**Kick-off: powered arm for above-elbow amputees**

Prosthetic workshops make each wearer's socket themselves and buy in the arm that goes below it. They ask us for a myoelectric above-elbow arm with a powered elbow and a powered hand, worked by two muscles in the stump. We expect to sell 200 a year, in one adult medium size.

**What it must do**
- Lift 1 kg in the gloved hand through the whole bend, at least 115°, within 5 s, and hold it there without using current.
- Grip with 60 N at the finger tips, open to 90 mm, and close from wide open within 1.2 s.
- Let the wearer set the hand's rotation, 140° each way, and the upper arm's, 75° each way. Both must stay put under the load.
- Let go of an object when the battery is flat, at a pull of no more than 150 N on the finger tips.
- Survive a fall onto the hand and still work.

**Size and mass**
- 1.25 kg at most, with its glove.
- 80 mm at most from the elbow axis to the upper end, since many stumps are long.
- 390 mm at most from the elbow axis to the closed finger tips, before the glove.
- 85 mm at most across the elbow, to pass a sleeve.

**What it meets**
- The socket's laminate is built up on a 60 mm diameter.
- The workshops' chargers take 7.4 V lithium packs. The wearer changes the pack with one hand. A charge must last for 100 loaded lifts and 200 grips over a 12-hour day.
- Whatever touches the skin must suit ISO 10993-1 and pass no direct current.
- The arm is for dry everyday use, but the hand gets splashed at the washbasin.

**Cost**
Works cost should stay under 1,500 euros an arm, with tooling spread over five years. Processes and suppliers are open.

## Design

### What 1 kg and 60 N ask of the joints
The grasp lies 314 mm from the elbow axis, so 1 kg makes 3.1 N m with the forearm level. Forearm, hand and glove, about 0.72 kg centred some 180 mm out, add 1.3 N m. The elbow must lift 4.4 N m.

With the hand shut, 60 N square to the thumb's tip acts about 72 mm from the finger pivot and 58 mm from the thumb's. If one motor turns both at about the same rate, it must put 60 × 0.130 = 7.8 N m on the fingers.

### Which movements get a motor
Two muscles can command one axis at a time, in two directions. Tensing both, or pressing the forearm's mode button, switches between elbow and hand. Motors for the wrist and upper arm would add mass and strain the cost limit, so both turn by hand and hold by friction.

| Choice | Taken | Rejected, and why |
|---|---|---|
| Holding the elbow | Self-locking worm | Spur gears and a brake: more efficient, but another bought part |
| Place of the worm | First stage, 22 N on its teeth | Last stage: 5 N m on the same 15 mm wheel radius is 333 N |
| Elbow motor | Leaning 20°, ending inside the turntable | Upright: its back reaches 19 + 11 = 30 mm from the arm's axis, the housing's whole bore radius |
| Thumb | Linked to the fingers | Fixed: simpler, but 90 mm at a 78 mm tip radius needs 70° of finger travel, where the linked hand opens 110 mm with 55° |
| Hand frame | Two cut and bent plates | Milled from solid: more machining for each hand |

### An elbow that fits in 72 mm
The worm, 60:1, drives a wheel that runs loose on the elbow shaft. Spur stages of 3.5:1 and 5:1 bring the power back to that shaft, 1,050:1 in all. The 22 mm motor gives 15 mN m at 1.7 A: 0.015 × 1,050 × 0.37 (worm) × 0.86 (spurs) = 5.0 N m. At the 2.5 A current limit it should start 5.1 N m from rest, even with a worm friction of 0.17.

At 1.7 A the motor turns at 7,600 × 5.7/7.4 = 5,850 rpm. That is 33°/s at the elbow, or 3.9 s for 130°.

The worm's 3.6° lead locks from a friction of 0.06. The price is its 37% efficiency. A tolerance ring in the layshaft's gear slips at 2.8 N m, which is 14 N m at the forearm before mesh friction, so a fall turns the clutch and spares the teeth.

A cam on the shaft opens a limit switch at each end of travel. Hard stops follow 2° later.

### A turntable that stays where it is put
The socket ring's flange lies between two acetal washers. Four spring stacks of 198 N press them. At a friction of 0.2 the joint slips at 792 × 0.2 × 2 × 0.024 = 7.6 N m, against 4.4 N m from the loaded forearm. Shoulder screws set the preload, so nobody has to adjust it.

The wrist uses one 254 N disc spring and slips at about 1 N m. The load, 18 mm off its axis, makes 0.18 N m. Stop pins limit both joints and save the leads.

### One motor for three digits
A 19 mm gearmotor lies across the palm, so its shaft is parallel to the pivots and needs no bevel gears. It gives 0.65 N m × 12.2 × 0.87 = 6.9 N m on the fingers, and 7.8 N m at its 1.8 A limit. That is about 60 N at the tips when shut and 86 N wide open, where the lever is 91 mm. Its back-drive lock then holds the grip without current.

A link turns the thumb the other way. The countershaft has a weaker tolerance ring than the elbow's, 2.3 N m within 10%, which lets go at 2.3 × 55/13 = 9.7 N m on the fingers. Between fingers and thumb that is 75 N at the tips when shut, 107 N wide open.

The far plate's thumb ear is cranked 13.7 mm inward, and the near plate's 3.8 mm. This leaves 10.5 mm between the two ears, where flat plates would leave 28 mm for the thumb's 4 mm pin to bridge.

### What 200 a year pays for
Moulds are kept for the shell, its edging and the silicone pieces. Small hard plastics are printed or turned, which avoids a tool for each.

| Pieces | Material | Process and what it asks |
|---|---|---|
| Elbow frame and housing, socket ring, clamp, wrist insert, hand base | 6061-T6 | Turned, milled; a cheek's bearing seat and dowel holes in one set-up |
| Shafts, gears, sectors, drivers | 42CrMo4; wheel pinion 16MnCr5 | Turned or laser-cut, hobbed, teeth hardened |
| Worm; its wheel | 42CrMo4; phosphor bronze | Ground; hobbed without a throat, then run in |
| Near palm plate | 5052-H32 | Laser-cut, bent at 2.5 mm radius, then reamed |
| Far palm plate | S355MC | Laser-cut, bent at 2.5 mm radius, zinc-plated, then reamed and tapped; the bare bores are greased |
| Digit cores; link; side arms | 6061-T6; C45; 304 | Laser-cut flat profiles |
| Pivot sleeves; wrist spindle | Brass; 303 | Turned |
| Forearm shell; edging | ABS; TPU | Injection moulded; the shell's core draws at 0.6° |
| Battery box, latch and case, rear cover, gear guard | PA12 | Powder printed |
| Elbow, pivot and motor caps | ABS | Turned |
| Washers, cam, spacer | Acetal | Cut or milled |
| Electrode cases and lids; bars | Resin; 316 | Printed; milled |
| Digit covers, glove | Silicone | Moulded |

Motors, bearings, bushes, switches, cells, tolerance rings, disc springs and screws are bought.

### Battery and leads past three joints
Two 750 mAh cells in series make the 7.4 V pack. It hooks in at one end and swings down onto a latch. When the latch is tipped back, a spring lifts the pack's end, so one hand is enough. The pack's slide switch cuts both drives.

The electrode leads pass a window in the turntable's top plate. With the elbow motor's wires they loop round the elbow axis, opening and closing like a clock spring, and are tied on both sides of the joint. The hand motor's two wires pass a 5 mm bore in the wrist spindle. Each electrode bar is coupled through a capacitor on its amplifier board, to block direct current.

### Putting it together and taking it apart
1. Build the worm drive in its cage. Set the meshed shafts in the far cheek, add the cage, then close the frame with the head and near cheek.
2. Slide on the housing and build the turntable.
3. Slide the shell over the elbow and screw its side arms to the drivers.
4. Build the hand on its far plate. Its motor goes in last and floats until its shaft has found its bush.
5. Fit the hand, plug the leads into the board through the battery window, and snap in the battery box.

For service, the box lifts out with its board once the pack is out. With the leads unplugged and their tie on the side arm cut, eight screws under the elbow caps free the forearm.

### Check against the brief
- **1 kg lift:** met by calculation, 5.0 N m against 4.4. The margin from rest is only 0.7 N m and rests on the worm's grease.
- **Bend and time:** met at 7.4 V, 130° in 3.9 s against 115° in 5 s. The full 130° takes 5 s once the motor gets only 6.1 V, so the controller's cut-off must be set with the pack's sag under load, which is still to be measured.
- **Holding without current:** to be tested under vibration.
- **60 N grip:** narrowly missed by calculation. The current limit gives about 60 N with the hand shut, without margin; the rated torque alone gives 53 N. Friction in the pivots and link and the glove's stretch still come off that, so the current limit must rise. The clutch's setting can't rise with it, as the tightest ring already brings the release to 147 N of the 150 N allowed. The loosest slips at 2.07 N m, barely above a full grip's 2.0 N m, so the rings must be picked to closer than 10%.
- **Opening and closing:** opening met, 110 mm against 90. Closing takes 0.9 s unloaded, 55° at 61°/s; to be tested against the glove's stretch.
- **Hand-set rotations:** met, 165° and 90° each way against 140° and 75°. Slip torques to be tested.
- **Release when flat:** to be tested. The fingers alone let go at 2.3 × 55/13 / 0.078 = 125 N, or 137 N with the tightest ring, before friction; the elbow's 2.8 N m ring would take 152 N. The sector's mesh, at 0.93, raises the 137 N to 147 N, and the pivots add a little. Between fingers and thumb it takes 75 to 107 N before friction. A full grip sends 2.0 N m through the ring, so it can't be set much lower. Each hand's slip torque and release pull are to be measured, and a hand that needs more than 150 N gets another ring.
- **Fall:** to be tested.
- **Mass:** about 1.0 kg, 1.1 kg with the glove; to be weighed.
- **Sizes:** met, 72 mm above the axis against 80, 348 mm to the tips against 390, 77 mm across against 85.
- **Socket, 60 mm:** met, the ring's knurled band is 60 mm in diameter.
- **Pack:** 7.4 V met. The one-handed change is to be tested with wearers.
- **A day's charge:** to be tested. Lifts, lowerings and grips take about 530 mAh at the rated currents, which leaves about 18 mA for the electronics over 12 hours. Their draw isn't worked out yet: the full 100 mA of the 5 V rail would take 1,200 mAh through a linear regulator. Above 18 mA, they must sleep between commands or the cells must grow.
- **Skin:** direct current to be tested on the finished amplifier boards. ISO 10993-1 to be tested, above all on the electrodes' painted resin cases, which touch the skin beside the 316 bars.
- **Splashes:** to be tested. The glove is the only seal, and the elbow has none.
- **Cost:** not costed; parts, work and five years' share of the tooling must be added up against the 1,500 euros before release. Hand-set joints, cut plates and few moulds serve it.

The harder-loaded palm plate is the far one. The fork of its thumb ear is estimated at 180 MPa in a full grip wide open. Prying fingers and thumb apart until the clutch slips takes it to 180 × 9.7/7.8 = 224 MPa, or 247 MPa with the tightest ring, which the sector's mesh, at 0.93, raises to 266 MPa. The near plate's 5052 sheet yields at about 190 MPa and might bend there, so the far plate is cut from S355MC, which yields at 355 MPa or more, and zinc-plated against splashes; that costs about 20 g. It is still the first thing to load-test, together with the near plate, which takes its share of the same prying. The near plate's own stress has yet to be calculated; if it passes 190 MPa, that plate needs the steel too.

design.py (build123d, millimetres) builds the pieces and their assembly, and ends with product, the parts list, where each made piece names the folder of its shop programs. Its other words: bodies: what moves as one, the first standing still; joins: how the copies of a body hold; joints: a tree, each at 0 in the pose drawn; holds_by: the pair that keeps a setting, or hand, or load; lifted: off the floor for this move; flexible: thin and springy; stops: copies that meet at the end of a range; loops: pins that close a linkage; couples: gears, screws, belts and cables; followers: pushed along until they touch; springs: their two ends; cables: drawn only; order: each copy with the way it comes from, and how far; show: about six seconds of the product at work; stands: false if it is held, hung or bolted down; mounted: what a wall, door or bench holds; beside: lies by the product; in_place: wound, tied or threaded where it sits; yearly: how many are made in a year; spec: the ratings, loads, sizes and flows of such a product; turn: leaves its place by turning; drives: what moves each axis; tools: tool points with their payload; tolerances: datums, sizes and fits that matter, by piece. Part 1 of 5:

FILE: design.py
"""Myoelectric above-elbow arm: powered elbow and three-finger hand, friction wrist and turntable, battery, electrodes and glove."""

import functools
import math
from bisect import bisect
from itertools import accumulate

from build123d import *


def polar(r, angle, about=(0, 0)):
    return (about[0] + r * math.cos(math.radians(angle)), about[1] + r * math.sin(math.radians(angle)))


def meshed(phase, teeth, mate_teeth, toward):
    """The angle of a tooth of the mating gear, whose centre lies in the direction toward."""
    return toward + 180 + 180 / mate_teeth + (toward - phase) * teeth / mate_teeth


# ---------------------------------------------------------------- pose and ranges
AXIS_HEIGHT = 38.5
FOLD = 50  # between upper arm and forearm
WRIST_TURN = 13
ELBOW_RANGE = 130
TURNTABLE_RANGE = 90  # each way
WRIST_RANGE = 165  # each way
GRIP_OPEN, GRIP_SHUT = 53, 2  # the fingers' travel: 110 mm between the tips

# ---------------------------------------------------------------- fits and screws
RUN = 0.04  # running clearance, off the shaft
PRESS = 0.02  # a dowel's hole is reamed so much under size, or over it where the dowel slips in
BEARING_FIT = 0.01  # N7 in the seat
JOURNAL_PLAY = 0.03  # for retaining compound: a press fit on the shaft too would take up a small bearing's play
PRINT_GAP = 0.2
LEAD_IN = 0.3
DRAFT = 0.6
PITCH = {2: 0.4, 3: 0.5}
CLEAR = {2: 2.4, 3: 3.4}
PAN_HEAD = {2: (4, 1.6), 2.2: (4.2, 1.8), 3: (5.6, 2.4)}  # ISO 7045: across, high
SUNK_HEAD, SINK = {2: 3.8, 3: 5.5}, {2: 4.4, 3: 6.3}  # ISO 7046: the head, and the countersink that takes it flush
RAISED_LAND, RAISED_DOME = 0.4, 0.7  # ISO 7047
BEARINGS = {"684": (4, 9, 4), "686": (6, 13, 5), "688": (8, 16, 5)}  # bore, outside, width
CLUTCH_SEAT, CLUTCH_BORE, CLUTCH_L, CLUTCH_PILOT, CLUTCH_HUB_D = 7, 8, 10, 1.5, 11  # a tolerance ring in a gear's hub is each drive's slip clutch

# ---------------------------------------------------------------- turntable: heights along the upper arm, from the elbow axis
RING_FOOT, RING_H = 56, 16
RING_D, RING_BORE = 60, 54.5
RING_COLLAR_D, RING_COLLAR_H = 62, 2.3
RING_NECK_D, KNURL_FROM = 57, 5.3
RING_FLANGE = 3
SPIGOT_D = 46
STOP_PIN_D, TURN_PIN_L, WRIST_PIN_L = 3, 10, 6
STOP_SLOT_W, STOP_SLOT_DEEP, TURN_STOP_R = 3.5, 1.5, 26.8
WASHER_T, TURN_WASHER_D, TURN_WASHER_BORE = 1, 50, 46.3
CLAMP_FOOT = RING_FOOT + RING_FLANGE + WASHER_T
CLAMP_D, CLAMP_BORE, CLAMP_T, CLAMP_BOSS_D, CLAMP_BOSS_H = 53.5, 25.5, 4.4, 45.6, 1.6  # it holds the top plate clear of the screws' heads as it sinks
CLAMP_NOTCH_AT, CLAMP_NOTCH_D = (5, -8), 14  # in its bore, so that it sinks clear of the leaning motor's corner
CLAMP_SCREWS = [polar(17.8, a + half) for half in (0, 180) for a in (-10, 55)]  # clear of the motor and the window
CLAMP_POCKET_D, CLAMP_HOLE_D, CLAMP_WAY_R = 8.3, 4.05, 3
SHOULDER_SCREW = (4, 4, 7, 1.8, 5)  # shoulder across and long, head across and high, length of the M3 thread
TURN_SPRING, TURN_DISCS = (8, 4.2, 0.4, 0.46), 5  # DIN 2093 A: outside, bore, thickness, fitted height (0.6 free); the stack is pressed 0.7 and gives 198 N
TOP_PLATE_D, TOP_PLATE_T = 54, 1
WINDOW, WINDOW_AT = (14, 8), (-7.5, 11.5)
HEAD_FOOT, HEAD_TOP = 43, RING_FOOT - WASHER_T
HEAD_D, SPIGOT_H = 59.9, 3
CLAMP_SEAT = HEAD_TOP + SPIGOT_H + SHOULDER_SCREW[1] - TURN_DISCS * TURN_SPRING[3]  # the floor of the springs' pockets
HEAD_MOTOR_AT, HEAD_MOTOR_R, HEAD_RELIEF_AT, HEAD_RELIEF_DEEP = 1.7, 12.2, 4.5, 8  # room for the leaning motor
HEAD_NOTCH_OUT = 6.5  # that room breaks through the far flat: a notch ends the wall square, so far beyond each centre, where it is 1.2 thick
HEAD_CABLE_WAY = [(-3.5, 10, 5), (-9.5, 9, 4), (-10.5, -1, 4)]
HEAD_GEAR_SLOT, HEAD_GEAR_DEEP = (-22, 5.4, 10, 10.4), 5.4  # room for the layshaft's gear

# ---------------------------------------------------------------- elbow housing and frame: x up the arm, y to the back, z along the elbow axis
HOUSING_D, HOUSING_BORE, HOUSING_TOP, SEAM = 64, 60, 55.7, -1
HOUSING_EDGE = 1.2
CAP_HOLE_D, ACCESS_D = 35, 7.5
HOUSING_SCREW_AT, HOUSING_SCREW_ANGLE = 7, 45
COVER_SCREW_ANGLE, COVER_SCREW_Z, COVER_SCREW_SEAT = 118, 20, 23.5
COVER_LIP_H, COVER_LIP_T, COVER_LIP_W = 2.5, 1.2, 28
CHEEK_Z, CHEEK_T, CHEEK_HALF, CHEEK_TOP, CHEEK_LOBE_R = 17, 6, 23, 52, 18.5
CHEEK_CORNER, CHEEK_BEVEL, CHEEK_LIP_D = 4, 3.9, 14
CHEEK_WINDOWS, CHEEK_WINDOW_R = [(21, 2, 43, 15), (32, -16, 43, -4)], 3.5  # corners; the harness leaves by the small one, and is tied to the web between them
CHEEK_DOWEL_D, CHEEK_DOWEL_L, CHEEK_DOWEL_Y = 3, 8, 11  # with the head's shoulder, it places a cheek
CHEEK_SCREW_X, CHEEK_SCREW_Y = 47.5, 17
CHEEK_POCKET_D, CHEEK_POCKET_DEEP = 6.2, 2.5

# ---------------------------------------------------------------- elbow drive: x along the worm, which leans so that the motor ends inside the turntable
WORM_LEAN, WORM_Z = 20, -5.5
WORM_MODULE, WHEEL_TEETH, LEAD_ANGLE = 0.5, 60, 3.6  # it locks itself from a friction of 0.06
PRESSURE_ANGLE, WORM_BACKLASH = 20, 0.05
WORM_D = WORM_MODULE / math.sin(math.radians(LEAD_ANGLE))
WHEEL_D = WORM_MODULE * WHEEL_TEETH / math.cos(math.radians(LEAD_ANGLE))
WORM_LEAD = math.pi * WHEEL_D / WHEEL_TEETH
WORM_OFFSET = (WORM_D + WHEEL_D) / 2
WORM_L, WORM_NECK_D, WORM_COLLAR_D, WORM_COLLAR_L, WORM_FOOT_D = 8, 6.5, 7.5, 2, 5.5
FOOT_BEARING_AT, TOP_BEARING_AT = -11, 10
TANG_W, TANG_PLAY, TANG_DEEP = 1.8, 0.2, 3.5  # the worm's slot: the motor's tang floats in it, and only drives
WHEEL_W, WHEEL_HEX = 4, 11
CAGE_FOOT, CAGE_SOLE, CAGE_FLANGE, CAGE_TOP = -12, -4.5, 8, 14
CAGE_TUBE_D, CAGE_ROOM_D, CAGE_END_D = 12.5, 9.8, 7
SOLE_FRONT, SOLE_BACK, SOLE_T = 10, 20.5, 8  # the sole lies on the far cheek
WHEEL_SLOT_D, WHEEL_SLOT_W = 31.8, 5
CAGE_SCREWS, CAGE_DOWELS = [(3.5, 14), (10.5, 13)], [(-2, 13.5), (11, 18)]
DOWEL_D, DOWEL_L = 2, 6  # m6, pressed into H7
MOUNT_T = 3.5
MOTOR_D, MOTOR_L, MOTOR_BOSS_D, MOTOR_BOSS_H, MOTOR_PCD, MOTOR_SHAFT_D, MOTOR_SCREW_ANGLE = 22, 34, 10, 1.5, 17, 3, 55
LAY_MODULE, SLEEVE_TEETH, LAY_TEETH, LAY_GEAR_Z, LAY_GEAR_W = 0.5, 24, 84, 6, 3.5
LAY_HOLES, LAY_HOLE_D, LAY_HOLE_R = 6, 9.5, 12.5
FINAL_MODULE, FINAL_PINION, FINAL_TEETH, FINAL_SHIFT, FINAL_KEPT = 0.9, 10, 50, 0.4, 21  # the sector keeps 21 of its 50 teeth
FINAL_Z, FINAL_W, FINAL_HUB_R, FINAL_ROOT_R, FINAL_HEX, FINAL_SLOT = 10.5, 6, 8, 2, 9, (14, 7, 0, 45)
LAY_ANGLE = -14
LAY_AT = polar(FINAL_MODULE * (FINAL_PINION + FINAL_TEETH) / 2, LAY_ANGLE)
LAY_D, LAY_BUSH = 6, (7, 5, 5)  # outside, bore, length
FINAL_ANGLE = LAY_ANGLE + ELBOW_RANGE / 2  # the sector's middle tooth, with the arm folded
FINAL_HALF = 180 * FINAL_KEPT / FINAL_TEETH
SLEEVE_NECK_D, SLEEVE_COLLAR_D, SLEEVE_COLLAR_W, SLEEVE_CLEAR_D, SLEEVE_BUSH = 10.6, 13.5, 1.5, 8.2, (9, 8.02, 12)
SHAFT_END_D, SHAFT_COLLAR_D, SHAFT_COLLAR_W, SQUARE = 7.8, 12.5, 0.8, 6
CAM_D, CAM_NOSE_D, CAM_ANGLE, CAM_PIN_Z = 12, 10.4, -8, -9.8  # the angle is from the forearm
LEAF_T, LEAF_H, LEAF_ROOT_R, LEAF_PAD = 1.2, 5, 1.5, (4, 2.6)
SWITCH_R, SWITCH_PRESSED, SWITCH_STROKE = 17, 0.8, 0.9  # 0.3 mm a degree: each opens within 1.5 degrees of its limit, whatever its own scatter
SWITCH_ANGLES = (-FOLD + CAM_ANGLE, -FOLD + CAM_ANGLE - ELBOW_RANGE)
LIMIT_CASE, LIMIT_BELOW, LIMIT_PITCH, LIMIT_PLUNGER_X, LIMIT_PLUNGER_D, LIMIT_FREE, LIMIT_TAB = (12.8, 6.5, 5.8), 1.5, 6.5, -1.5, 1.6, 5.9, 5.08
CHEEK_TONGUE_R, CHEEK_TONGUE_T = 2.5, 2.5  # under the extension switch
HARD_STOP_D, HARD_STOP_L, HARD_STOP_R, OVERRUN = 4, 12, 13.2, 2  # the sector's flanks meet them 2 degrees past each limit
HARD_STOP_ANGLE = ELBOW_RANGE / 2 + OVERRUN + FINAL_HALF + math.degrees(math.asin(HARD_STOP_D / 2 / HARD_STOP_R))
HARD_STOPS = [polar(HARD_STOP_R, LAY_ANGLE + side * HARD_STOP_ANGLE) for side in (1, -1)]
ARM_Z, ARM_T, ARM_W, ARM_L, ARM_HUB_R = 31.5, 2.5, 14, 72, 12
DRIVER_D, DRIVER_T, DRIVER_HUB_D, DRIVER_L = 22, 3.5, 12, 6.5
DRIVER_SCREWS = [polar(8, 45 + 90 * k) for k in range(4)]
WEB_TIE_X, SADDLE_X, SADDLE, SADDLE_BRIDGE, SADDLE_TUNNEL = 37, 53.5, (10, 10, 3.5), 6, (3.5, 1, 2.2)  # the tunnel's width, floor and roof
ARM_GLUE_HOLES, ARM_GLUE_D = (46, 61), 6
CAP_D, CAP_BORE, CAP_FACE, CAP_SKIRT, CAP_EDGE = 34, 30, 38, 7.5, 2.5

# ---------------------------------------------------------------- forearm: x from the elbow axis to the wrist, y to the front
FOREARM_L, SHELL_WALL, WRIST_D = 234, 2.2, 49
# x, half width, back, front, fullness of the front
FOREARM_ROWS = [(0, 37.5, 37.5, 37.5, 2), (30, 37.2, 37.1, 36.8, 2), (60, 36.8, 36.6, 35, 2.1), (78, 36.3, 36.2, 31.5, 2.3), (92, 35.8, 35.7, 27.6, 2.7), (108, 35, 34.8, 26.4, 2.9), (135, 32.8, 32.6, 24.9, 2.9),
                (165, 29.8, 29.6, 23.3, 2.9), (182, 28, 27.8, 23.2, 2.7), (202, 26, 25.6, 24, 2.2), (220, 24.8, 24.6, 24.4, 2), (FOREARM_L, WRIST_D / 2, WRIST_D / 2, WRIST_D / 2, 2)]
# the scoop that clears the elbow, seen along its axis: the edging's free edge, its joint with the shell, and the end of its tongue; radius round the cap, back edge, corners
SCOOP = (17.6, 5, [(17.6, 12.4, 2), (56, 24.7, 200), (95, 35.5, 0), (95, 45)])
EDGING_JOINT = (23.5, 11.5, [(23.5, 5.8, 3), (62, 21, 200), (100, 32.5, 0), (100, 45)])
EDGING_TONGUE = (26.5, 14.5, [(26.5, 3.8, 3), (63, 18, 100), (76, 22, 0), (76, 45)])
EDGING_PROUD, TONGUE_T, GLUE_GAP = 1, 1, 0.1
TONGUE_NOTCH_W, SHUT_OFF = 19.4, 4  # the tongue is notched for each side arm's channel; the mould shuts on the notch's flanks, so they lean
WAIST_X, WAIST_FRONT = 165, 23.3  # from here the front wall thickens, so that the core draws
CHANNEL_FROM, CHANNEL_TO, CHANNEL_W = 32, 140, 18.4
RAIL_FROM, RAIL_TO, RAIL_Y, RAIL_Z, RAIL_T = 89, 205, 18, 18.8, 1.5
SHOULDER_D, SHOULDER_T = 40, 2.5
BUTTON_X, BUTTON_ANGLE, BUTTON_SEAT, BUTTON_WALL, BUTTON_PAD = 148, 189, 30.9, 3, 15
BUTTON_D, BUTTON_BEZEL_D, BUTTON_CAP_D, BUTTON_SPOT_D = 10, 12, 7, 12.5
BUTTON_NUT_FLATS, BUTTON_NUT_T = 12, 2

# ---------------------------------------------------------------- battery: x along the forearm, z out of its front, 0 on the crown
BATTERY_AT, BATTERY_LEAN, CROWN_R = (132, 25.1), 3.2, 90
FRAME, FRAME_R, FRAME_T = (82, 37), 4.5, 4
BOX_FROM, BOX_TO, BOX_W, BOX_WALL = -34.5, 40.8, 33.8, 1.3
TAB_W, TAB_SLIT, TAB_ROOT, TAB_TOP, TAB_BARB, TAB_HOLE_D = 16, 0.8, -17, -7, 18.2, 2.5
PACK_FROM, PACK_TO, PACK_W, PACK_H = -30.8, 30.5, 31, 18
PACK_WALL, PACK_END_WALL, PACK_ROOF, PACK_FLOOR = 1.2, 3.9, 2.8, 1
PACK_BEVEL_Z, PACK_FOOT_TO, PACK_SWING = -5, 27.9, 20  # its wrist end is bevelled, so that it swings in and out about its hook
BAY_TO, BAY_STOP, BAY_STOP_Z = 32, 30.75, -3.2  # the mouth's end, and the stop on each side of the latch: the pack slides 0.25 at most
HOOK_L, HOOK_W, HOOK_Z, HOOK_T, HOOK_DIP = 2, 14, -4.2, 1.6, 0.8
LATCH_W, LATCH_TO, LATCH_TOP, LATCH_FOOT, LATCH_RIB, LATCH_SWING = 24, 37, -2.2, -17.5, (32, 35), 10
LATCH_GROOVE, LATCH_GROOVE_X = (1.4, 20, 1.2), 33.1  # a lens-shaped nail groove: wide, long, deep
LATCH_WINDOW_TO, LATCH_ROOM_TO = 37.6, 39.7
NOSE_L, NOSE_W, NOSE_Z, NOSE_TIP, NOSE_UNDERCUT = 1.2, 10, -4.6, 0.5, 0.2
NAIL_NOTCH = (1, -2.6, -1.2)  # how far it undercuts the pack's face, and its heights
LATCH_PIN_AT, LATCH_PIN_D, LATCH_PIN_L, LATCH_PIN_IN, LATCH_BOSS_R = (31.5, -15.3), 2, 10, 6.5, 2.2
LATCH_BACK, LATCH_HEEL, LATCH_SHELF = 34, (37.5, -15.8), (35.3, -13)  # with the pack out, the heel stops under the shelf
LATCH_SPRING_Z, LATCH_SPRING_D, SPRING_WIRE, LATCH_SPRING_L = -5.6, 3.5, 0.4, 6.7
EJECT_X, EJECT_D, EJECT_L, EJECT_PEG_H = 22, 6, 4.7, 1.2  # it lifts the pack's wrist end 5 mm
POWER_SWITCH_X, POWER_SCREW_Y, POWER_SCREW_Z, KNOB, KNOB_TRAVEL = -26, 9, -0.7, (4.5, 4), 3
POWER_BODY, POWER_FLANGE = (6.6, 13, 5), (6.6, 23, 1.2)
CELL, CELL_AT, CELL_PAD_T = (46, 25, 6.4), 3.2, 2
PACK_BOARD, PACK_BOARD_AT, SMALL_BOARD_T = (8, 27), -25.3, 1
PACK_WIRE_PADS = [(0, 0.4), (0, -8)]  # plus, minus
CONTACTS = [(PACK_BOARD_AT, y) for y in (-8, 0, 8)]  # minus, thermistor, plus
BOARD, BOARD_T, STANDOFF_H, STANDOFF_D = (62, 30), 1.6, 5.5, 5
BOARD_HOLES = [(x, y) for x in (-19, 27.5) for y in (-11.5, 11.5)]
BOARD_Z = -PACK_H - PRINT_GAP - BOX_WALL - STANDOFF_H
# JST XH, JST PH and Molex Pico-EZmate: pitch, what the socket is longer than its row of pins, its edges across the row, its height, and the height with the plug in it
PLUGS = {"XH": (2.5, 4.9, -3.4, 2.35, 7, 9.8), "PH": (2, 3.9, -2.8, 1.7, 6, 8), "EZmate": (1.2, 3, -2.5, 2, 1.4, 1.65)}
# x, y, ways and kind: no motor's plug fits another socket, and the hand's passes through the wrist spindle
SOCKETS = {"elbow": (-10.5, -10, 2, "XH"), "hand": (19, -10.5, 2, "EZmate"), "button": (19, 10.5, 2, "PH"), "electrode 1": (-10, 10.5, 3, "PH"), "electrode 2": (0, 10.5, 3, "PH")}

# ---------------------------------------------------------------- wrist: heights from the shell's end toward the hand
INSERT_D, INSERT_FOOT, INSERT_L, INSERT_WEB, INSERT_RECESS_D = 44.4, -12.5, 10, 5, 26
WRIST_SCREW_AT, WRIST_SCREW_R, WRIST_SCREW_ANGLE = -6, 24.8, 39
WRIST_WASHER_D, WRIST_WASHER_BORE, WRIST_SPIGOT_H, WRIST_STOP_R = 42, 30, 0.6, 12
WRIST_BUSH = (10.05, 12, 5, 18, 1)  # bore (E10, once pressed in), seat, length under the flange, flange and its thickness
WRIST_SPRING = (20, 10.2, 0.5, 0.7)  # DIN 2093 C, 1.15 free
THRUST_WASHER = (10.5, 20, 2)  # ISO 7089 M10
NUT_PITCH, LOCK_NUT, LOCK_NUT_SLOT = 0.75, (18, 13.5, 4), (3, 2)  # DIN 981 KM0: across, its face, thick
SPINDLE_D, SPINDLE_BORE, SPINDLE_L, SPINDLE_THREAD_L = 10, 5, 21, 10.5
SPINDLE_HEAD_D, SPINDLE_HEAD_T, SPINDLE_FLATS, SPINDLE_SEAT = 15, 1.5, 12, 0.5

# ---------------------------------------------------------------- hand: x from the shell's end, y toward the thumb, z along the pivots
BASE_D, BASE_FOOT, BASE_TOP = 43, INSERT_FOOT + INSERT_L + WASHER_T, 2
PLATE_T, PLATE_BEND_R, NEAR_Z, FAR_Z = 2.5, 2.5, 23, -5  # the plates' inner faces
LUG_W, LUG_T, LUG_TOP, LUG_FOOT_Z, LUG_FOOT_TOP = 26, 3, 17.5, 15, 6
LUG_SLOPE_TOP, LUG_NOTCH_W, LUG_NOTCH_FOOT, LUG_FACET = 9, 10, 13, (4.6, 3.5)
POST_IN, POST_OUT, POST_T, POST_TOP = 6.5, 17.5, 6, 9
NEAR_SCREWS, FAR_SCREWS = [(14, -9.4), (14, 9.4)], [(6.2, -13.5), (6.2, 13.5)]
FAR_DOWELS, DOWEL_SLOT_L = [(4.8, -8.3), (4.8, 8.3)], 2.4  # the first places the far plate; the second lies in a slot, and only clocks it
FIRST_MODULE, PINION_TEETH, GEAR_TEETH = 0.5, 16, 46
SECOND_MODULE, COUNTER_TEETH, SECTOR_TEETH, COUNTER_SHIFT = 0.7, 13, 55, 0.3
GEAR_BACKLASH = 0.04
DRIVE_AT = (18, -2)
COUNTER_AT = polar(FIRST_MODULE * (PINION_TEETH + GEAR_TEETH) / 2, 0, DRIVE_AT)
FINGER_BEARING = -44  # from the countershaft
FINGER_AT = polar(SECOND_MODULE * (COUNTER_TEETH + SECTOR_TEETH) / 2, FINGER_BEARING, COUNTER_AT)
THUMB_AT = (49, 21)
CROSS_PIN, TAIL_PIN = polar(13.5, 26), polar(13.8, 196)  # from the finger and the thumb pivot
LINK_FROM, LINK_TO = (FINGER_AT[0] + CROSS_PIN[0], FINGER_AT[1] + CROSS_PIN[1]), (THUMB_AT[0] + TAIL_PIN[0], THUMB_AT[1] + TAIL_PIN[1])
LINK_L = math.dist(LINK_FROM, LINK_TO)
# the thumb ear: direction, half width, where its crank starts, what its outer and inner sides are wider there, its fork with the fingers' arm (behind the crank, radius), bend angle, offset
NEAR_CRANK = (58, 6, -13, (0, 0), (1.5, 1), 35, -3.8)
FAR_CRANK = (42, 6, -19, (4, 6), (8.5, 5), 55, 13.7)  # each grip pries the deep ear's fork open, so its inner side is wide and well rounded
EAR_KNEE = -4.5  # past the crank, a wider ear narrows to its eye
PIVOT_D, PIVOT_PLAY, PIVOT_POSITION = 4, 0.05, 0.03  # the two pivots are the near plate's dowels; the thumb's has this play in the far ear, and each plate holds its bores in this zone
NEAR_EDGE = [(46.3, 3, 2), (47.5, -2, 3), (47.3, -6, 3), (53.5, -14, 3), (58.5, -19, 5), (50, -26.5, 5), (45, -20.5, 3), (38, -15.5, 4), (31, -15.5, 4), (26, -LUG_W / 2, 6), (10, -LUG_W / 2, 0.8), (10, LUG_W / 2, 0.8), (34.5, LUG_W / 2, 2)]
FAR_EDGE = [(53, -13.5, 3), (58.5, -19, 5), (52, -25.4, 5), (30, -25.4, 3), (24, -18.5, 8), (2.2, -18.5, 1), (2.2, -3, 0.5), (5.5, -3, 1), (5.5, 3, 1), (2.2, 3, 0.5), (2.2, 18, 1)]
FAR_TOOL_HOLE = (27.4, 8.1, 1.5)
DRIVE_D, DRIVE_END, DRIVE_REAR, DRIVE_COLLAR_D, DRIVE_FLANGE_T = 19, 19, -21, 21.5, 2.5
DRIVE_SCREWS, DRIVE_FLOAT = [polar(14.5, a) for a in (122, 302)], 0.3  # the motor is loose in the far plate until it is screwed down, so its shaft finds the near bush
DRIVE_CAP_D, DRIVE_CAP_FROM, DRIVE_CAP_L, DRIVE_CAP_WALL, DRIVE_CAP_NOTCH_W = 25.5, -24, 10.5, 1.2, 4
JOURNAL_D, BUSH_D, BUSH_L = 3, 4.5, 3
GEAR_Z, GEAR_W, PINION_SQUARE, COUNTER_D = 19.4, 3, 3, 6.5
GRIP_STOP_D, GRIP_STOP_H, GRIP_STOP_R, GRIP_STOP_ANGLE = 6, 5, 6.6, -80  # from the countershaft
GRIP_ARM_D, GRIP_ARM_L, GRIP_ARM_OUT, GRIP_ARM_Z = 2.5, 8, 5.5, -2
GRIP_STOP_AT = polar(GRIP_STOP_R, GRIP_STOP_ANGLE, COUNTER_AT)
COUNTER_PHASE = meshed(0, SECTOR_TEETH, COUNTER_TEETH, FINGER_BEARING + 180)
GRIP_ARM_ANGLE = GRIP_STOP_ANGLE - math.degrees(math.asin((GRIP_STOP_D + GRIP_ARM_D) / 2 / GRIP_STOP_R)) - GRIP_OPEN * SECTOR_TEETH / COUNTER_TEETH - COUNTER_PHASE
CORE_T, MIDDLE_Z, INDEX_Z = 3, 0, 16
SECTOR_W, SECTOR_GAPS, SECTOR_HUB_R, CROSS_BOSS_R = 5, (18.5, 29.5), 6, 4.5  # it ends in these tooth gaps
GUARD_R, GUARD_WALL, GUARD_FROM, GUARD_TO, GUARD_BACK, GUARD_H, GUARD_FOOT_H = 20.3, 1.2, 160, -7.5, -6.9, 13.5, 6  # from the finger pivot
GUARD_SCREWS, TAPPING_PILOT = [(-16.5, -3.2), (-10.5, -3.2)], 1.7
FINGER_SLEEVE_D, FINGER_COLLAR_D = 8, 10  # the sleeve carries both fingers, the sector and the link's pull
THUMB_SLEEVE_D, THUMB_COLLAR_D, END_PLAY = 6, 7, 0.1
FAR_EAR_ROOM = 0.5  # under the thumb's sleeve: the brake holds the deep crank to 0.45
CROSS_D, CROSS_END_D, COLLAR_L = 6, 5, 3
LINK_T, LINK_Z, LINK_R = 2.5, 13.3, (5, 4)
LINK_RELIEF = (12, 12.2, -10)  # it passes the finger sleeve when the hand is open
TAIL_HEAD_D, TAIL_HEAD_T, TAIL_JOURNAL_D, TAIL_SET_D = 7, 1, 5, 5.5
PIVOT_CAP_D, PIVOT_CAP_H, PIVOT_CAP_DEEP = 10, 5, 3.8
# cores, from their pivots: circles that the outline runs round, hollow ones negative
FINGER_OUTLINE = [(0, 0, 5.5), (7, -6.8, -4), (35, 11.2, 4), (50.8, 32, 4), (58.3, 46.5, 2.4), (46.8, 35.6, -4), (31.4, 19.8, -4), (6.5, 5.7, 5)]
THUMB_OUTLINE = [(*TAIL_PIN, 4.5), (0.5, 0.3, 7), (18.8, 3.5, -4), (40, 14.8, -4), (53, 20.3, 1.6), (35.8, 19.6, 4), (0.5, 3.6, 6.5)]
# covers, from the same pivots: back corner, palm corner, thickness
FINGER_STATIONS = [((8, -4.7), (4.5, 12.7), 10), ((40, 6.5), (32.5, 18), 10), ((56.5, 29), (48.5, 35), 9.5), ((63.3, 47), (53.8, 49.5), 9), ((62.8, 50.5), (56, 52.3), 6)]
THUMB_STATIONS = [((-3.5, 9.5), (11, -2.5), 17), ((3.5, 13.5), (16, 3.5), 16.5), ((22, 20.6), (27, 11.5), 14), ((36, 26), (39, 16.5), 12.5), ((54, 23.5), (52.5, 15.8), 9.5), ((57.5, 22), (56.8, 17.7), 6)]
COVER_TRIM, THUMB_COVER_CLEAR_R = 18, 9

# ---------------------------------------------------------------- electrodes and their leads
ELECTRODE, ELECTRODE_R, ELECTRODE_WALL, ELECTRODE_ROOF = (29, 18, 9.5), 4.5, 1.3, 1.5
ELECTRODE_RIB, ELECTRODE_RIB_Z = (17, 1, 3.5), 1
BAR, BAR_PITCH, BAR_SUNK, BAR_EDGE = (11.5, 5, 2.2), 9.5, 0.5, 1
STEM_D, STEM_L, STEM_Y = 1.5, 2.5, 3.5
AMPLIFIER, TRIMMER_AT, LEAD_Z = (25.4, 14.4), (-8.2, 3.2), 3.5
LEAD_PADS = [(10.3, y) for y in (4, 2, 0)]
STRAND_D, LEAD_D, WIRE_D, HAND_WIRE_D = 1.1, 2, 1.1, 0.9
TRIMMER_HOLE_D = 3
BOOT_D, BOOT_L, BARREL_D, SOCKET_L, PLUG_L, NOSE_D, NOSE_OUT, NOSE_IN = 4.6, 7, 7.6, 10, 8, 3.6, 4, 6
ELECTRODE_PLACES = [(4.8, 86.1, -4), (2.6, 115.8, -38)]  # x, y, angle
CONNECTOR_PLACES = [((74, 62, 15), (100.5, 86, 5)), ((66, 52.5, 5), (100, 66.5, -5))]  # from, toward
GLOVE_AT, GLOVE_YAW, GLOVE_ROLL = (111, 117, -3.6), -4, -42

# ---------------------------------------------------------------- glove: x toward the finger tips, y toward the palm, z toward the thumb's side
GLOVE_WALL = 1.8
PALM_ROWS = [(0, -31, 35, -34, 34, 2), (30, -28, 32, -31, 31, 2), (55, -27, 27, -29, 28, 2.1), (72, -26, 26, -29, 28, 2.1), (92, -30, 25, -35, 29, 2.2),
             (106, -32, 19, -41, 29, 2.3), (116, -32, 12, -43, 28, 2.4), (147, -36, 3, -44, 27, 2.4)]
PALM_DOME = 22
THUMB_ROWS = [(58, -12, 20, -14, 16, 2), (80, -14, 28, -12, 25, 2.1), (100, -16, 35, -4, 29, 2.1), (114, -8, 42, 3, 30, 2.1), (123, 8, 45, 7, 31, 2.1), (132, 23, 48, 9, 31, 2.1), (148, 32, 53, 11, 31, 2.1), (169, 40, 56, 13, 30, 2.1)]
INDEX_ROWS = [(96, -22, 2, 0, 20, 2.1), (112, -26, 7, 4, 25, 2.1), (130, -28, 1, 6, 27, 2.1), (146, -26, -1, 8, 26, 2.1), (164, -21, 0, 8, 26, 2.1), (183, -15, 5, 9, 25, 2.1), (201, -10, 9, 10, 24, 2.1)]
MIDDLE_ROWS = [(98, -26, -4, -10, 3, 2.1), (114, -29, -7, -12, 5, 2.1), (128, -31, -8, -12, 5, 2.1), (146, -30, -7, -12, 6, 2.1), (165, -25, -4, -13, 5, 2.1), (184, -15, 4, -13, 4, 2.1), (203, -6, 11, -13, 2, 2.1)]
RING_ROWS = [(104, -25, -6, -25, -13, 2.1), (120, -29, -7, -29, -14, 2.1), (136, -30, -7, -30, -14, 2.1), (153, -29, -7, -31, -15, 2.1), (170, -23, -3, -31, -15, 2.1), (187, -13, 5, -31, -16, 2.1), (202, -4, 11, -31, -17, 2.1)]
LITTLE_ROWS = [(92, -14, 6, -28, -18, 2.1), (110, -18, 1, -37, -24, 2.1), (128, -22, -2, -44, -29, 2.1), (146, -20, -1, -46, -32, 2.1), (162, -15, 1, -46, -33, 2.1), (181, -9, 5, -46, -34, 2.1)]
TIP_DOME = 10
THUMB_WEB, THUMB_WEB_R, THUMB_WEB_T, THUMB_WEB_ARC = (138, 12, 18), 14, 17, (118, 140)  # centre, radius of its edge, thickness; where it starts, and how far it runs
NAIL, NAIL_BACK, NAIL_PROUD = (8.5, 4, 6), 9, 0.5  # half its length, depth and width; from the tip; over the skin


# ---------------------------------------------------------------- sketches and features that several pieces share
def corners(points):
    """The edges of a closed outline through (x, y) or (x, y, corner radius)."""
    spots, ends, edges = [Vector(*p[:2]) for p in points], [], []
    for k, p in enumerate(points):
        here, r = spots[k], p[2] if len(p) > 2 else 0
        back, on = (spots[k - 1] - here).normalized(), (spots[(k + 1) % len(spots)] - here).normalized()
        half = math.radians(back.get_angle(on)) / 2
        ends.append((here + back * r / math.tan(half), here + (back + on).normalized() * (r / math.sin(half) - r), here + on * r / math.tan(half)) if r else (here,))
    for before, corner in zip([ends[-1], *ends], ends):
        if (corner[0] - before[-1]).length > 1e-6:
            edges.append(Edge.make_line(before[-1], corner[0]))
        if len(corner) > 1:
            edges.append(Edge.make_three_point_arc(*corner))
    return edges


def outline(points):
    face = Face(Wire(corners(points)))
    return face if face.normal_at().Z > 0 else -face


def half_section(points):
    """A turned piece's section from (radius, z) or (radius, z, corner radius)."""
    return Plane.XZ * outline(points)


def round_circles(circles):
    """The outline that runs anticlockwise round circles (x, y, radius), and inside those with a negative radius."""
    ways = [math.degrees(math.atan2(b[1] - a[1], b[0] - a[0]) - math.asin((b[2] - a[2]) / math.dist(a[:2], b[:2]))) - 90 for a, b in zip(circles, [*circles[1:], circles[0]])]
    edges = []
    for k, (x, y, r) in enumerate(circles):
        start, after = ways[k - 1], circles[(k + 1) % len(circles)]
        sweep = (ways[k] - start) % 360 - 360 * (r < 0)
        if r:
            edges.append(Edge.make_three_point_arc(*(polar(r, start + sweep * f, (x, y)) for f in (0, 0.5, 1))))
        edges.append(Edge.make_line(polar(r, ways[k], (x, y)), polar(after[2], ways[k], after)))
    return Face(Wire(edges))


def arc_slot(r, width, middle, half):
    """A slot on the radius r, whose ends are centred half degrees to each side of middle."""
    a, b, w = middle - half, middle + half, width / 2
    return Face(Wire([Edge.make_three_point_arc(polar(r + w, a), polar(r + w, middle), polar(r + w, b)),
                      Edge.make_three_point_arc(polar(r + w, b), polar(w, b + 90, polar(r, b)), polar(r - w, b)),
                      Edge.make_three_point_arc(polar(r - w, b), polar(r - w, middle), polar(r - w, a)),
                      Edge.make_three_point_arc(polar(r - w, a), polar(w, a - 90, polar(r, a)), polar(r + w, a))]))


def stop_half_angle(r, travel):
    """Half the arc of a slot in which the stop pin turns by travel each way."""
    return travel - math.degrees((STOP_SLOT_W - STOP_PIN_D) / 2 / r)


def gear_outline(module, teeth, shift=0.0, backlash=GEAR_BACKLASH, helix=0.0):
    """Involute teeth, one of them on +x."""
    slant = math.cos(math.radians(helix))
    pitch_r, angle = module * teeth / slant / 2, math.atan(math.tan(math.radians(PRESSURE_ANGLE)) / slant)
    base, tip, root = pitch_r * math.cos(angle), pitch_r + module * (1 + shift), pitch_r - module * (1.25 - shift)
    involute = lambda a: math.tan(a) - a
    half = lambda r: math.degrees((math.pi / 2 + 2 * shift * math.tan(angle)) / teeth - backlash / 2 / pitch_r + involute(angle) - involute(math.acos(min(base / r, 1))))
    radii = [root + (tip - root) * k / 4 for k in range(5)]
    edges = []
    for at in (360 * k / teeth for k in range(teeth)):
        edges += [Edge.make_spline([Vector(*polar(r, at - half(r))) for r in radii]),
                  Edge.make_three_point_arc(polar(tip, at - half(tip)), polar(tip, at), polar(tip, at + half(tip))),
                  Edge.make_spline([Vector(*polar(r, at + half(r))) for r in radii[::-1]]),
                  Edge.make_three_point_arc(polar(root, at + half(root)), polar(root, at + 180 / teeth), polar(root, at + 360 / teeth - half(root)))]
    return Face(Wire(edges))


def tapped(d, deep):
    """A blind tapped hole down from z = 0, with the tap drill's run-on and point."""
    core, drilled = (d - PITCH[d]) / 2, deep + 2 * PITCH[d]
    return Solid.revolve(half_section([(0, 0), (d / 2, 0), (d / 2, -deep), (core, -deep), (core, -drilled), (0, -drilled - 0.6 * core)]), 360, Axis.Z)


def countersunk(d, deep, across=None):
    """A clearance hole down from z = 0 for an ISO 7046 screw; a smaller countersink leaves the head's rim proud."""
    head, hole = (across or SINK[d]) / 2, CLEAR[d] / 2
    return Solid.revolve(half_section([(0, 0), (head, 0), (hole, hole - head), (hole, -deep), (0, -deep)]), 360, Axis.Z)


def hexagon(flats, angle=0):
    return outline([polar(flats / math.sqrt(3), angle + 60 * k) for k in range(6)])


def rounded(x0, y0, x1, y1, r):
    return outline([(x0, y0, r), (x1, y0, r), (x1, y1, r), (x0, y1, r)])


def facing(at, way, x=None):
    """The place at a point whose z points that way."""
    return Location(Plane(origin=at, z_dir=way) if x is None else Plane(origin=at, x_dir=x, z_dir=way))


def block(x0, x1, y0, y1, z0, z1):
    (x0, x1), (y0, y1), (z0, z1) = sorted((x0, x1)), sorted((y0, y1)), sorted((z0, z1))
    return Solid.make_box(x1 - x0, y1 - y0, z1 - z0, Plane((x0, y0, z0)))


UP = (Align.CENTER, Align.CENTER, Align.MIN)
DOWN = (Align.CENTER, Align.CENTER, Align.MAX)

# ---------------------------------------------------------------- sculpted bodies
def section(x, y0, y1, z0, z1, n, mid):
    """The outline across X at x: y0 to y1 wide at height mid, z0 to z1 high. n (above, below): 2 an ellipse, 3 full."""
    y, half, edges = (y0 + y1) / 2, (y1 - y0) / 2, []
    for high, power in zip((z1 - mid, z0 - mid), n):
        turns = [k * math.pi / 400 for k in range(401)]
        rise = [abs(math.sin(t)) ** (2 / power) if 0 < k < 400 else 0 for k, t in enumerate(turns)]
        fine = [Vector(x, y + half * math.copysign(abs(math.cos(t)) ** (2 / power), math.cos(t)), mid + high * r) for t, r in zip(turns, rise)]
        run = [0, *accumulate((b - a).length for a, b in zip(fine, fine[1:]))]
        spots = [(bisect(run, s := run[-1] * k / 8) - 1, s) for k in range(1, 8)]
        points = [fine[0], *(fine[i] + (fine[i + 1] - fine[i]) * ((s - run[i]) / (run[i + 1] - run[i])) for i, s in spots), fine[-1]]
        ways = [Vector(0, 0, way * high).normalized() * (run[-1] / 8) for way in (1, -1)]
        edges.append(Edge.make_spline(points, ways, parameters=list(range(9)), scale=False))
    return Wire(edges)


def domed(before, row, depth):
    """Rows that close a body's far end over depth, going on in the way that it runs."""
    x, y0, y1, z0, z1, n, mid = row
    y, lean = (y0 + y1) / 2, (y0 + y1 - before[1] - before[2]) / 2 / (x - before[0])
    steps = [(depth * (1 - math.sqrt(1 - f * f)), f) for f in (1, 0.98, 0.94, 0.88, 0.8, 0.7, 0.6, 0.5, 0.4, 0.3, 0.2)]
    return [(x - back, y - lean * back + (y0 - y) * f, y - lean * back + (y1 - y) * f, mid + (z0 - mid) * f, mid + (z1 - mid) * f, n, mid) for back, f in steps]


def even(rows, count=30):
    """Rows at even steps, on curves that pass through the given ones and never overshoot them."""
    flat = [(*r[:5], *r[5], r[6]) for r in rows]
    steps = [math.hypot(b[0] - a[0], max(abs(v - u) for u, v in zip(a[1:5], b[1:5]))) for a, b in zip(flat, flat[1:])]
    rates = [[(v - u) / h for u, v in zip(a, b)] for a, b, h in zip(flat, flat[1:], steps)]
    slopes = [rates[0], *([2 * p * q / (p + q) if p * q > 0 else 0 for p, q in zip(a, b)] for a, b in zip(rates, rates[1:])), rates[-1]]
    out = []
    for i in range(count):
        s, k = i * sum(steps) / (count - 1), 0
        while k < len(steps) - 1 and s > steps[k]:
            s, k = s - steps[k], k + 1
        t, h = s / steps[k], steps[k]
        r = [(1 + 2 * t) * (1 - t) ** 2 * a + t * (1 - t) ** 2 * h * p + t * t * (3 - 2 * t) * b + t * t * (t - 1) * h * q
             for a, b, p, q in zip(flat[k], flat[k + 1], slopes[k], slopes[k + 1])]
        out.append((*r[:5], (r[5], r[6]), r[7]))
    return out


def body(rows, wall=0.0, dome=0, past=0.0, at=Plane.XY):
    """A smooth solid along X through rows (x, y0, y1, z0, z1, n, mid), wall inside them; dome closes its far end, past lengthens its open ends."""
    rows = [(*r[:5], r[5] if isinstance(r[5], tuple) else (r[5], r[5]), r[6] if len(r) > 6 else (r[3] + r[4]) / 2) for r in rows]
    near = [(rows[max(k - 1, 0)], rows[min(k + 1, len(rows) - 1)]) for k in range(len(rows))]
    rows = [(r[0], *(r[i] + wall * math.hypot(1, (b[i] - a[i]) / (b[0] - a[0])) * (1 if i % 2 else -1) for i in range(1, 5)), *r[5:]) for r, (a, b) in zip(rows, near)]
    first, last = (rows[0][0] - past, *rows[0][1:]), (rows[-1][0] + (-wall if dome else past), *rows[-1][1:])
    rows = [first, *rows[1:-1], *(domed(rows[-2], last, dome - wall) if dome else [last])]
    return Solid.make_loft([at * section(*r) for r in even(rows)])


# ---------------------------------------------------------------- turntable
RING_OUTSIDE = [(RING_COLLAR_D / 2 - LEAD_IN, 0), (RING_COLLAR_D / 2, LEAD_IN), (RING_COLLAR_D / 2, RING_COLLAR_H), (RING_NECK_D / 2, RING_COLLAR_H), (RING_NECK_D / 2, KNURL_FROM),
                (RING_D / 2, KNURL_FROM), (RING_D / 2, RING_H - 0.5), (RING_D / 2 - 0.5, RING_H)]
RING_INSIDE = [(RING_BORE / 2 + LEAD_IN, RING_H), (RING_BORE / 2, RING_H - LEAD_IN), (RING_BORE / 2, RING_FLANGE), (SPIGOT_D / 2, RING_FLANGE), (SPIGOT_D / 2, LEAD_IN), (SPIGOT_D / 2 + LEAD_IN, 0)]


def make_socket_ring():
    """Its band is diamond-knurled on the lathe, to key into the laminated socket; drawn plain"""
    with BuildPart() as ring:
        revolve(half_section(RING_OUTSIDE + RING_INSIDE), Axis.Z)
        extrude(arc_slot(TURN_STOP_R, STOP_SLOT_W, 0, stop_half_angle(TURN_STOP_R, TURNTABLE_RANGE)), STOP_SLOT_DEEP, dir=(0, 0, 1), mode=Mode.SUBTRACT)
    return ring.part


def flat_ring(outside, bore, thick):
    with BuildPart() as ring:
        with BuildSketch():
            Circle(outside / 2)
            Circle(bore / 2, mode=Mode.SUBTRACT)
        extrude(amount=thick)
    return ring.part


def make_turntable_washer():
    return flat_ring(TURN_WASHER_D, TURN_WASHER_BORE, WASHER_T)


CLAMP_PROFILE = [(CLAMP_BOSS_D / 2 - LEAD_IN, -CLAMP_BOSS_H), (CLAMP_BOSS_D / 2, LEAD_IN - CLAMP_BOSS_H), (CLAMP_BOSS_D / 2, 0), (CLAMP_D / 2, 0), (CLAMP_D / 2, CLAMP_T)]


def clamp_way():
    """The leads' way, under the window."""
    (x, y), (w, h) = WINDOW_AT, WINDOW
    return rounded(x - w / 2, y - h / 2, x + w / 2, y + h / 2, CLAMP_WAY_R)


def make_turntable_clamp():
    """It slides on the screws' shoulders, which drive it round, and follows 0.4 mm of wear in the washers."""
    with BuildPart() as clamp:
        revolve(half_section([(CLAMP_BORE / 2, -CLAMP_BOSS_H), *CLAMP_PROFILE, (CLAMP_BORE / 2, CLAMP_T)]), Axis.Z)
        extrude(clamp_way(), CLAMP_T, both=True, mode=Mode.SUBTRACT)
        with Locations(CLAMP_NOTCH_AT):
            Hole(CLAMP_NOTCH_D / 2)
        with Locations(*[(x, y, CLAMP_T) for x, y in CLAMP_SCREWS]):
            CounterBoreHole(CLAMP_HOLE_D / 2, CLAMP_POCKET_D / 2, CLAMP_FOOT + CLAMP_T - CLAMP_SEAT)
    return clamp.part


def make_top_plate():
    with BuildPart() as plate:
        with BuildSketch():
            Circle(TOP_PLATE_D / 2)
            with Locations(WINDOW_AT):
                RectangleRounded(*WINDOW, 0.6, mode=Mode.SUBTRACT)
        extrude(amount=TOP_PLATE_T)
    return plate.part


HEAD_H, SPIGOT_R = HEAD_TOP - HEAD_FOOT, SPIGOT_D / 2 - RUN
HEAD_OUTSIDE = [(HEAD_D / 2, 0), (HEAD_D / 2, HEAD_H - LEAD_IN), (HEAD_D / 2 - LEAD_IN, HEAD_H), (SPIGOT_R, HEAD_H), (SPIGOT_R, HEAD_H + SPIGOT_H - LEAD_IN), (SPIGOT_R - LEAD_IN, HEAD_H + SPIGOT_H)]
HEAD_SIDE_HOLES = [((x, side * CHEEK_Z, CHEEK_SCREW_X - HEAD_FOOT), (0, side, 0)) for x in (-CHEEK_SCREW_Y, CHEEK_SCREW_Y) for side in (-1, 1)]
HEAD_DOWELS = [((side * CHEEK_DOWEL_Y, side * CHEEK_Z, CHEEK_SCREW_X - HEAD_FOOT), (0, side, 0)) for side in (1, -1)]
HEAD_SIDE_TAP, HEAD_TOP_TAP, STOP_PIN_OUT = 5.3, 5.8, 1.3
TURN_PIN_SUNK = TURN_PIN_L - WASHER_T - STOP_PIN_OUT


def head_opening():
    return round_circles([(HEAD_MOTOR_AT, WORM_Z, HEAD_MOTOR_R), *HEAD_CABLE_WAY])


def head_notch():
    return rounded(HEAD_MOTOR_AT - HEAD_NOTCH_OUT, -CHEEK_Z - CHEEK_T, HEAD_RELIEF_AT + HEAD_NOTCH_OUT, WORM_Z - HEAD_MOTOR_R / 4, 3.5)

def make_frame_head():
    with BuildPart() as head:
        revolve(half_section([*HEAD_OUTSIDE, (0, HEAD_H + SPIGOT_H), (0, 0)]), Axis.Z)
        extrude(head_opening(), HEAD_H + SPIGOT_H, dir=(0, 0, 1), mode=Mode.SUBTRACT)
        with Locations((HEAD_RELIEF_AT, WORM_Z)):
            Cylinder(HEAD_MOTOR_R, HEAD_RELIEF_DEEP, align=UP, mode=Mode.SUBTRACT)
        extrude(rounded(*HEAD_GEAR_SLOT, 2.2), HEAD_GEAR_DEEP, dir=(0, 0, 1), mode=Mode.SUBTRACT)
        for side in (-1, 1):  # flats for the cheeks
            add(block(-HEAD_D, HEAD_D, side * CHEEK_Z, side * HEAD_D, 0, CHEEK_TOP - HEAD_FOOT), mode=Mode.SUBTRACT)
        extrude(head_notch(), CHEEK_TOP - HEAD_FOOT, dir=(0, 0, 1), mode=Mode.SUBTRACT)
        with Locations(*[facing(*hole) for hole in HEAD_SIDE_HOLES]):
            add(tapped(3, HEAD_SIDE_TAP), mode=Mode.SUBTRACT)
        with Locations(*[facing(*hole) for hole in HEAD_DOWELS]):
            Cylinder((CHEEK_DOWEL_D - PRESS) / 2, CHEEK_DOWEL_L / 2 + 0.5, align=DOWN, mode=Mode.SUBTRACT)
        with Locations(*[(x, y, HEAD_H + SPIGOT_H) for x, y in CLAMP_SCREWS]):
            add(tapped(3, HEAD_TOP_TAP), mode=Mode.SUBTRACT)
        with Locations((TURN_STOP_R, 0, HEAD_H)):
            Cylinder((STOP_PIN_D - PRESS) / 2, TURN_PIN_SUNK + 1, align=DOWN, mode=Mode.SUBTRACT)
    return head.part


# ---------------------------------------------------------------- elbow housing and rear cover: z up the arm from the elbow axis, x to the back
HOUSING_SCREWS = [((*polar(HOUSING_D / 2, a), HOUSING_SCREW_AT), (*polar(1, a), 0)) for a in (HOUSING_SCREW_ANGLE, -HOUSING_SCREW_ANGLE)]
HOUSING_OUTSIDE = [(HOUSING_D / 2 - LEAD_IN, SEAM), (HOUSING_D / 2, SEAM + LEAD_IN), (HOUSING_D / 2, HOUSING_TOP, HOUSING_EDGE)]


def make_elbow_housing():
    with BuildPart() as housing:
        revolve(half_section([*HOUSING_OUTSIDE, (HOUSING_BORE / 2, HOUSING_TOP), (HOUSING_BORE / 2, SEAM + LEAD_IN), (HOUSING_BORE / 2 + LEAD_IN, SEAM)]), Axis.Z)
        with BuildSketch(Plane.XZ):
            Circle(CAP_HOLE_D / 2)
        extrude(amount=HOUSING_D, both=True, mode=Mode.SUBTRACT)
        with BuildSketch(Plane.XZ):  # the far cheek's two head screws show through these
            with Locations((-CHEEK_SCREW_Y, CHEEK_SCREW_X), (CHEEK_SCREW_Y, CHEEK_SCREW_X)):
                Circle(ACCESS_D / 2)
        extrude(amount=HOUSING_D, mode=Mode.SUBTRACT)
        with Locations(*[facing(*screw) for screw in HOUSING_SCREWS]):
            add(countersunk(3, 4, SUNK_HEAD[3]), mode=Mode.SUBTRACT)
    return housing.part


def cover_screw(r, side):
    """A point on the axis of a cover screw and the way out, in the frame of the cheeks."""
    return (*polar(r, COVER_SCREW_ANGLE), side * COVER_SCREW_Z), (*polar(1, COVER_SCREW_ANGLE), 0)


def make_rear_cover():
    """In the frame of the cheeks: x up the arm."""
    outer, inner, rim = HOUSING_D / 2, HOUSING_BORE / 2, SEAM - END_PLAY
    with BuildPart() as bosses:
        with Locations(*[facing(*cover_screw(CHEEK_LOBE_R + END_PLAY, side)) for side in (-1, 1)]):
            Cylinder(3.2, 12, align=UP)
        Sphere(inner + 1, rotation=(0, 90, 0), mode=Mode.INTERSECT)
    with BuildPart() as lip:
        with BuildSketch(Plane.YZ.offset(SEAM - COVER_LIP_H)):
            Circle(inner - PRINT_GAP)
            Circle(inner - PRINT_GAP - COVER_LIP_T, mode=Mode.SUBTRACT)
            Rectangle(HOUSING_D, COVER_LIP_W, mode=Mode.INTERSECT)
        extrude(amount=2 * COVER_LIP_H)
    with BuildPart() as cover:
        Sphere(outer, rotation=(0, 90, 0))
        Sphere(inner, rotation=(0, 90, 0), mode=Mode.SUBTRACT)
        add(bosses.part)
        split(bisect_by=Plane.YZ.offset(rim), keep=Keep.BOTTOM)
        add(lip.part)
        Cylinder(CAP_HOLE_D / 2, 2 * HOUSING_D, mode=Mode.SUBTRACT)
        with Locations(*[facing(*cover_screw(COVER_SCREW_SEAT, side)) for side in (-1, 1)]):
            Cylinder(PAN_HEAD[2][0] / 2 + PRINT_GAP, 8, align=UP, mode=Mode.SUBTRACT)
            Cylinder(CLEAR[2] / 2, 6, align=DOWN, mode=Mode.SUBTRACT)
    return cover.part


# ---------------------------------------------------------------- elbow frame
LEANING = Rot(0, 0, -WORM_LEAN)
CHEEK_CAGE_SCREWS, CHEEK_CAGE_DOWELS = ([tuple((LEANING * Pos(x, y)).position)[:2] for x, y in holes] for holes in (CAGE_SCREWS, CAGE_DOWELS))
# the two switches face each other, so that the cam's leaf meets each plunger head-on
LIMIT_PLACES = [Rot(0, 0, a) * Pos(SWITCH_R, side * (LEAF_PAD[1] / 2 + LIMIT_FREE - SWITCH_PRESSED), LIMIT_CASE[2] / 2) * turn * Pos(-LIMIT_PLUNGER_X, 0, -LIMIT_CASE[2] / 2)
                for a, side, turn in zip(SWITCH_ANGLES, (1, -1), (Rot(0, 0, 180), Rot(0, 180, 0)))]
LIMIT_SCREWS = [tuple((place * Pos(x, 0)).position)[:2] for place in LIMIT_PLACES for x in (-LIMIT_PITCH / 2, LIMIT_PITCH / 2)]
COVER_TAP, HOUSING_TAP, LIMIT_TAPS = 4, 7.5, (CHEEK_T, CHEEK_T, CHEEK_TONGUE_T, CHEEK_T)
BEVEL_R = (CHEEK_HALF + CHEEK_Z + CHEEK_T - CHEEK_BEVEL) / math.sqrt(2)


def cheek_outline():
    return round_circles([(0, 0, CHEEK_LOBE_R), (CHEEK_CORNER, -CHEEK_HALF, 0), (CHEEK_TOP, -CHEEK_HALF, 0), (CHEEK_TOP, CHEEK_HALF, 0), (CHEEK_CORNER, CHEEK_HALF, 0)])


def cheek_tongue():
    return round_circles([(0, 0, CHEEK_LOBE_R - 0.5), (*LIMIT_SCREWS[2], CHEEK_TONGUE_R)])


def cheek_bores(side):
    """The reamed holes, each with its size: they are cut in one set-up with the bearing's seat."""
    own = (HARD_STOPS, HARD_STOP_D - PRESS) if side > 0 else (CHEEK_CAGE_DOWELS, DOWEL_D + PRESS)
    return [([LAY_AT], LAY_BUSH[0]), ([(CHEEK_SCREW_X, side * CHEEK_DOWEL_Y)], CHEEK_DOWEL_D + PRESS), own]


def cheek_side_holes(side):
    """Where the housing's screw and the cover's screw enter a cheek, and the way out."""
    y, z = polar(BEVEL_R, HOUSING_SCREW_ANGLE)
    (cx, cy, cz), way = cover_screw(CHEEK_LOBE_R, side)
    return ((HOUSING_SCREW_AT, y, side * (z - CHEEK_Z)), (0, *polar(1, side * HOUSING_SCREW_ANGLE))), ((cx, cy, cz - side * CHEEK_Z), way)


def cheek(side):
    """Its inner face lies on z = 0; side is 1 for the near cheek, which has the hard stops, and -1 for the far one, which has the worm's cage and the limit switches."""
    seat, width = BEARINGS["688"][1] - BEARING_FIT, BEARINGS["688"][2]
    out, top = (0, 0, side), side * CHEEK_T
    with BuildPart() as plate:
        extrude(cheek_outline(), CHEEK_T, dir=out)
        if side < 0:
            extrude(cheek_tongue(), CHEEK_TONGUE_T, dir=out)
        with BuildSketch():
            add([rounded(*window, CHEEK_WINDOW_R) for window in CHEEK_WINDOWS])
            Circle(CHEEK_LIP_D / 2)
            for places, d in cheek_bores(side) + [(LIMIT_SCREWS, 2)] * (side < 0):
                with Locations(*places):
                    Circle(d / 2)
        extrude(amount=CHEEK_T, dir=out, mode=Mode.SUBTRACT)
        revolve(half_section([(0, 0), (seat / 2 + LEAD_IN, 0), (seat / 2, side * LEAD_IN), (seat / 2, side * width), (0, side * width)]), Axis.Z, mode=Mode.SUBTRACT)
        with BuildSketch(Plane.YZ):  # the long edges are bevelled, to fit inside the housing
            with Locations((-CHEEK_HALF, top), (CHEEK_HALF, top)):
                RegularPolygon(CHEEK_BEVEL, 4)
        extrude(amount=CHEEK_TOP, both=True, mode=Mode.SUBTRACT)
        with Locations(*[facing((CHEEK_SCREW_X, y, top), out) for y in (-CHEEK_SCREW_Y, CHEEK_SCREW_Y)]):
            CounterBoreHole(CLEAR[3] / 2, CHEEK_POCKET_D / 2, CHEEK_POCKET_DEEP)
        if side < 0:
            with Locations(*[facing((x, y, top), out) for x, y in CHEEK_CAGE_SCREWS]):
                add(countersunk(3, CHEEK_T), mode=Mode.SUBTRACT)
        for hole, d, deep in zip(cheek_side_holes(side), (3, 2), (HOUSING_TAP, COVER_TAP)):
            with Locations(facing(*hole)):
                add(tapped(d, deep), mode=Mode.SUBTRACT)
                Cylinder(d / 2, 1, align=UP, mode=Mode.SUBTRACT)
    return plate.part


def make_near_cheek():
    return cheek(1)


def make_far_cheek():
    return cheek(-1)


# ---------------------------------------------------------------- elbow drive; the cage, mount and worm have z along the worm, y toward the back, x toward the far cheek
SOLE_X = CHEEK_Z + WORM_Z
SOLE_TAPS, SOLE_DOWELS = ([((SOLE_X, y - WORM_OFFSET, s), (1, 0, 0)) for s, y in holes] for holes in (CAGE_SCREWS, CAGE_DOWELS))
MOTOR_SCREWS = [polar(MOTOR_PCD / 2, MOTOR_SCREW_ANGLE + half) for half in (0, 180)]
CAGE_TAP, FOOT_SEAT, TOP_SEAT = 5, BEARINGS["684"][1] - BEARING_FIT, BEARINGS["686"][1] - BEARING_FIT
FOOT_BEARING_TOP, WORM_TOP = FOOT_BEARING_AT + BEARINGS["684"][2], TOP_BEARING_AT + BEARINGS["686"][2]


def cage_outline(flange=False):
    """The tube or the motor's flange, drawn out to the sole."""
    front, back = SOLE_FRONT - WORM_OFFSET, SOLE_BACK - WORM_OFFSET
    return round_circles([*([(0, 0, MOTOR_D / 2)] if flange else [(0, 0, CAGE_TUBE_D / 2), (SOLE_X - SOLE_T, front, 0)]), (SOLE_X, front, 0), (SOLE_X, back, 0)])
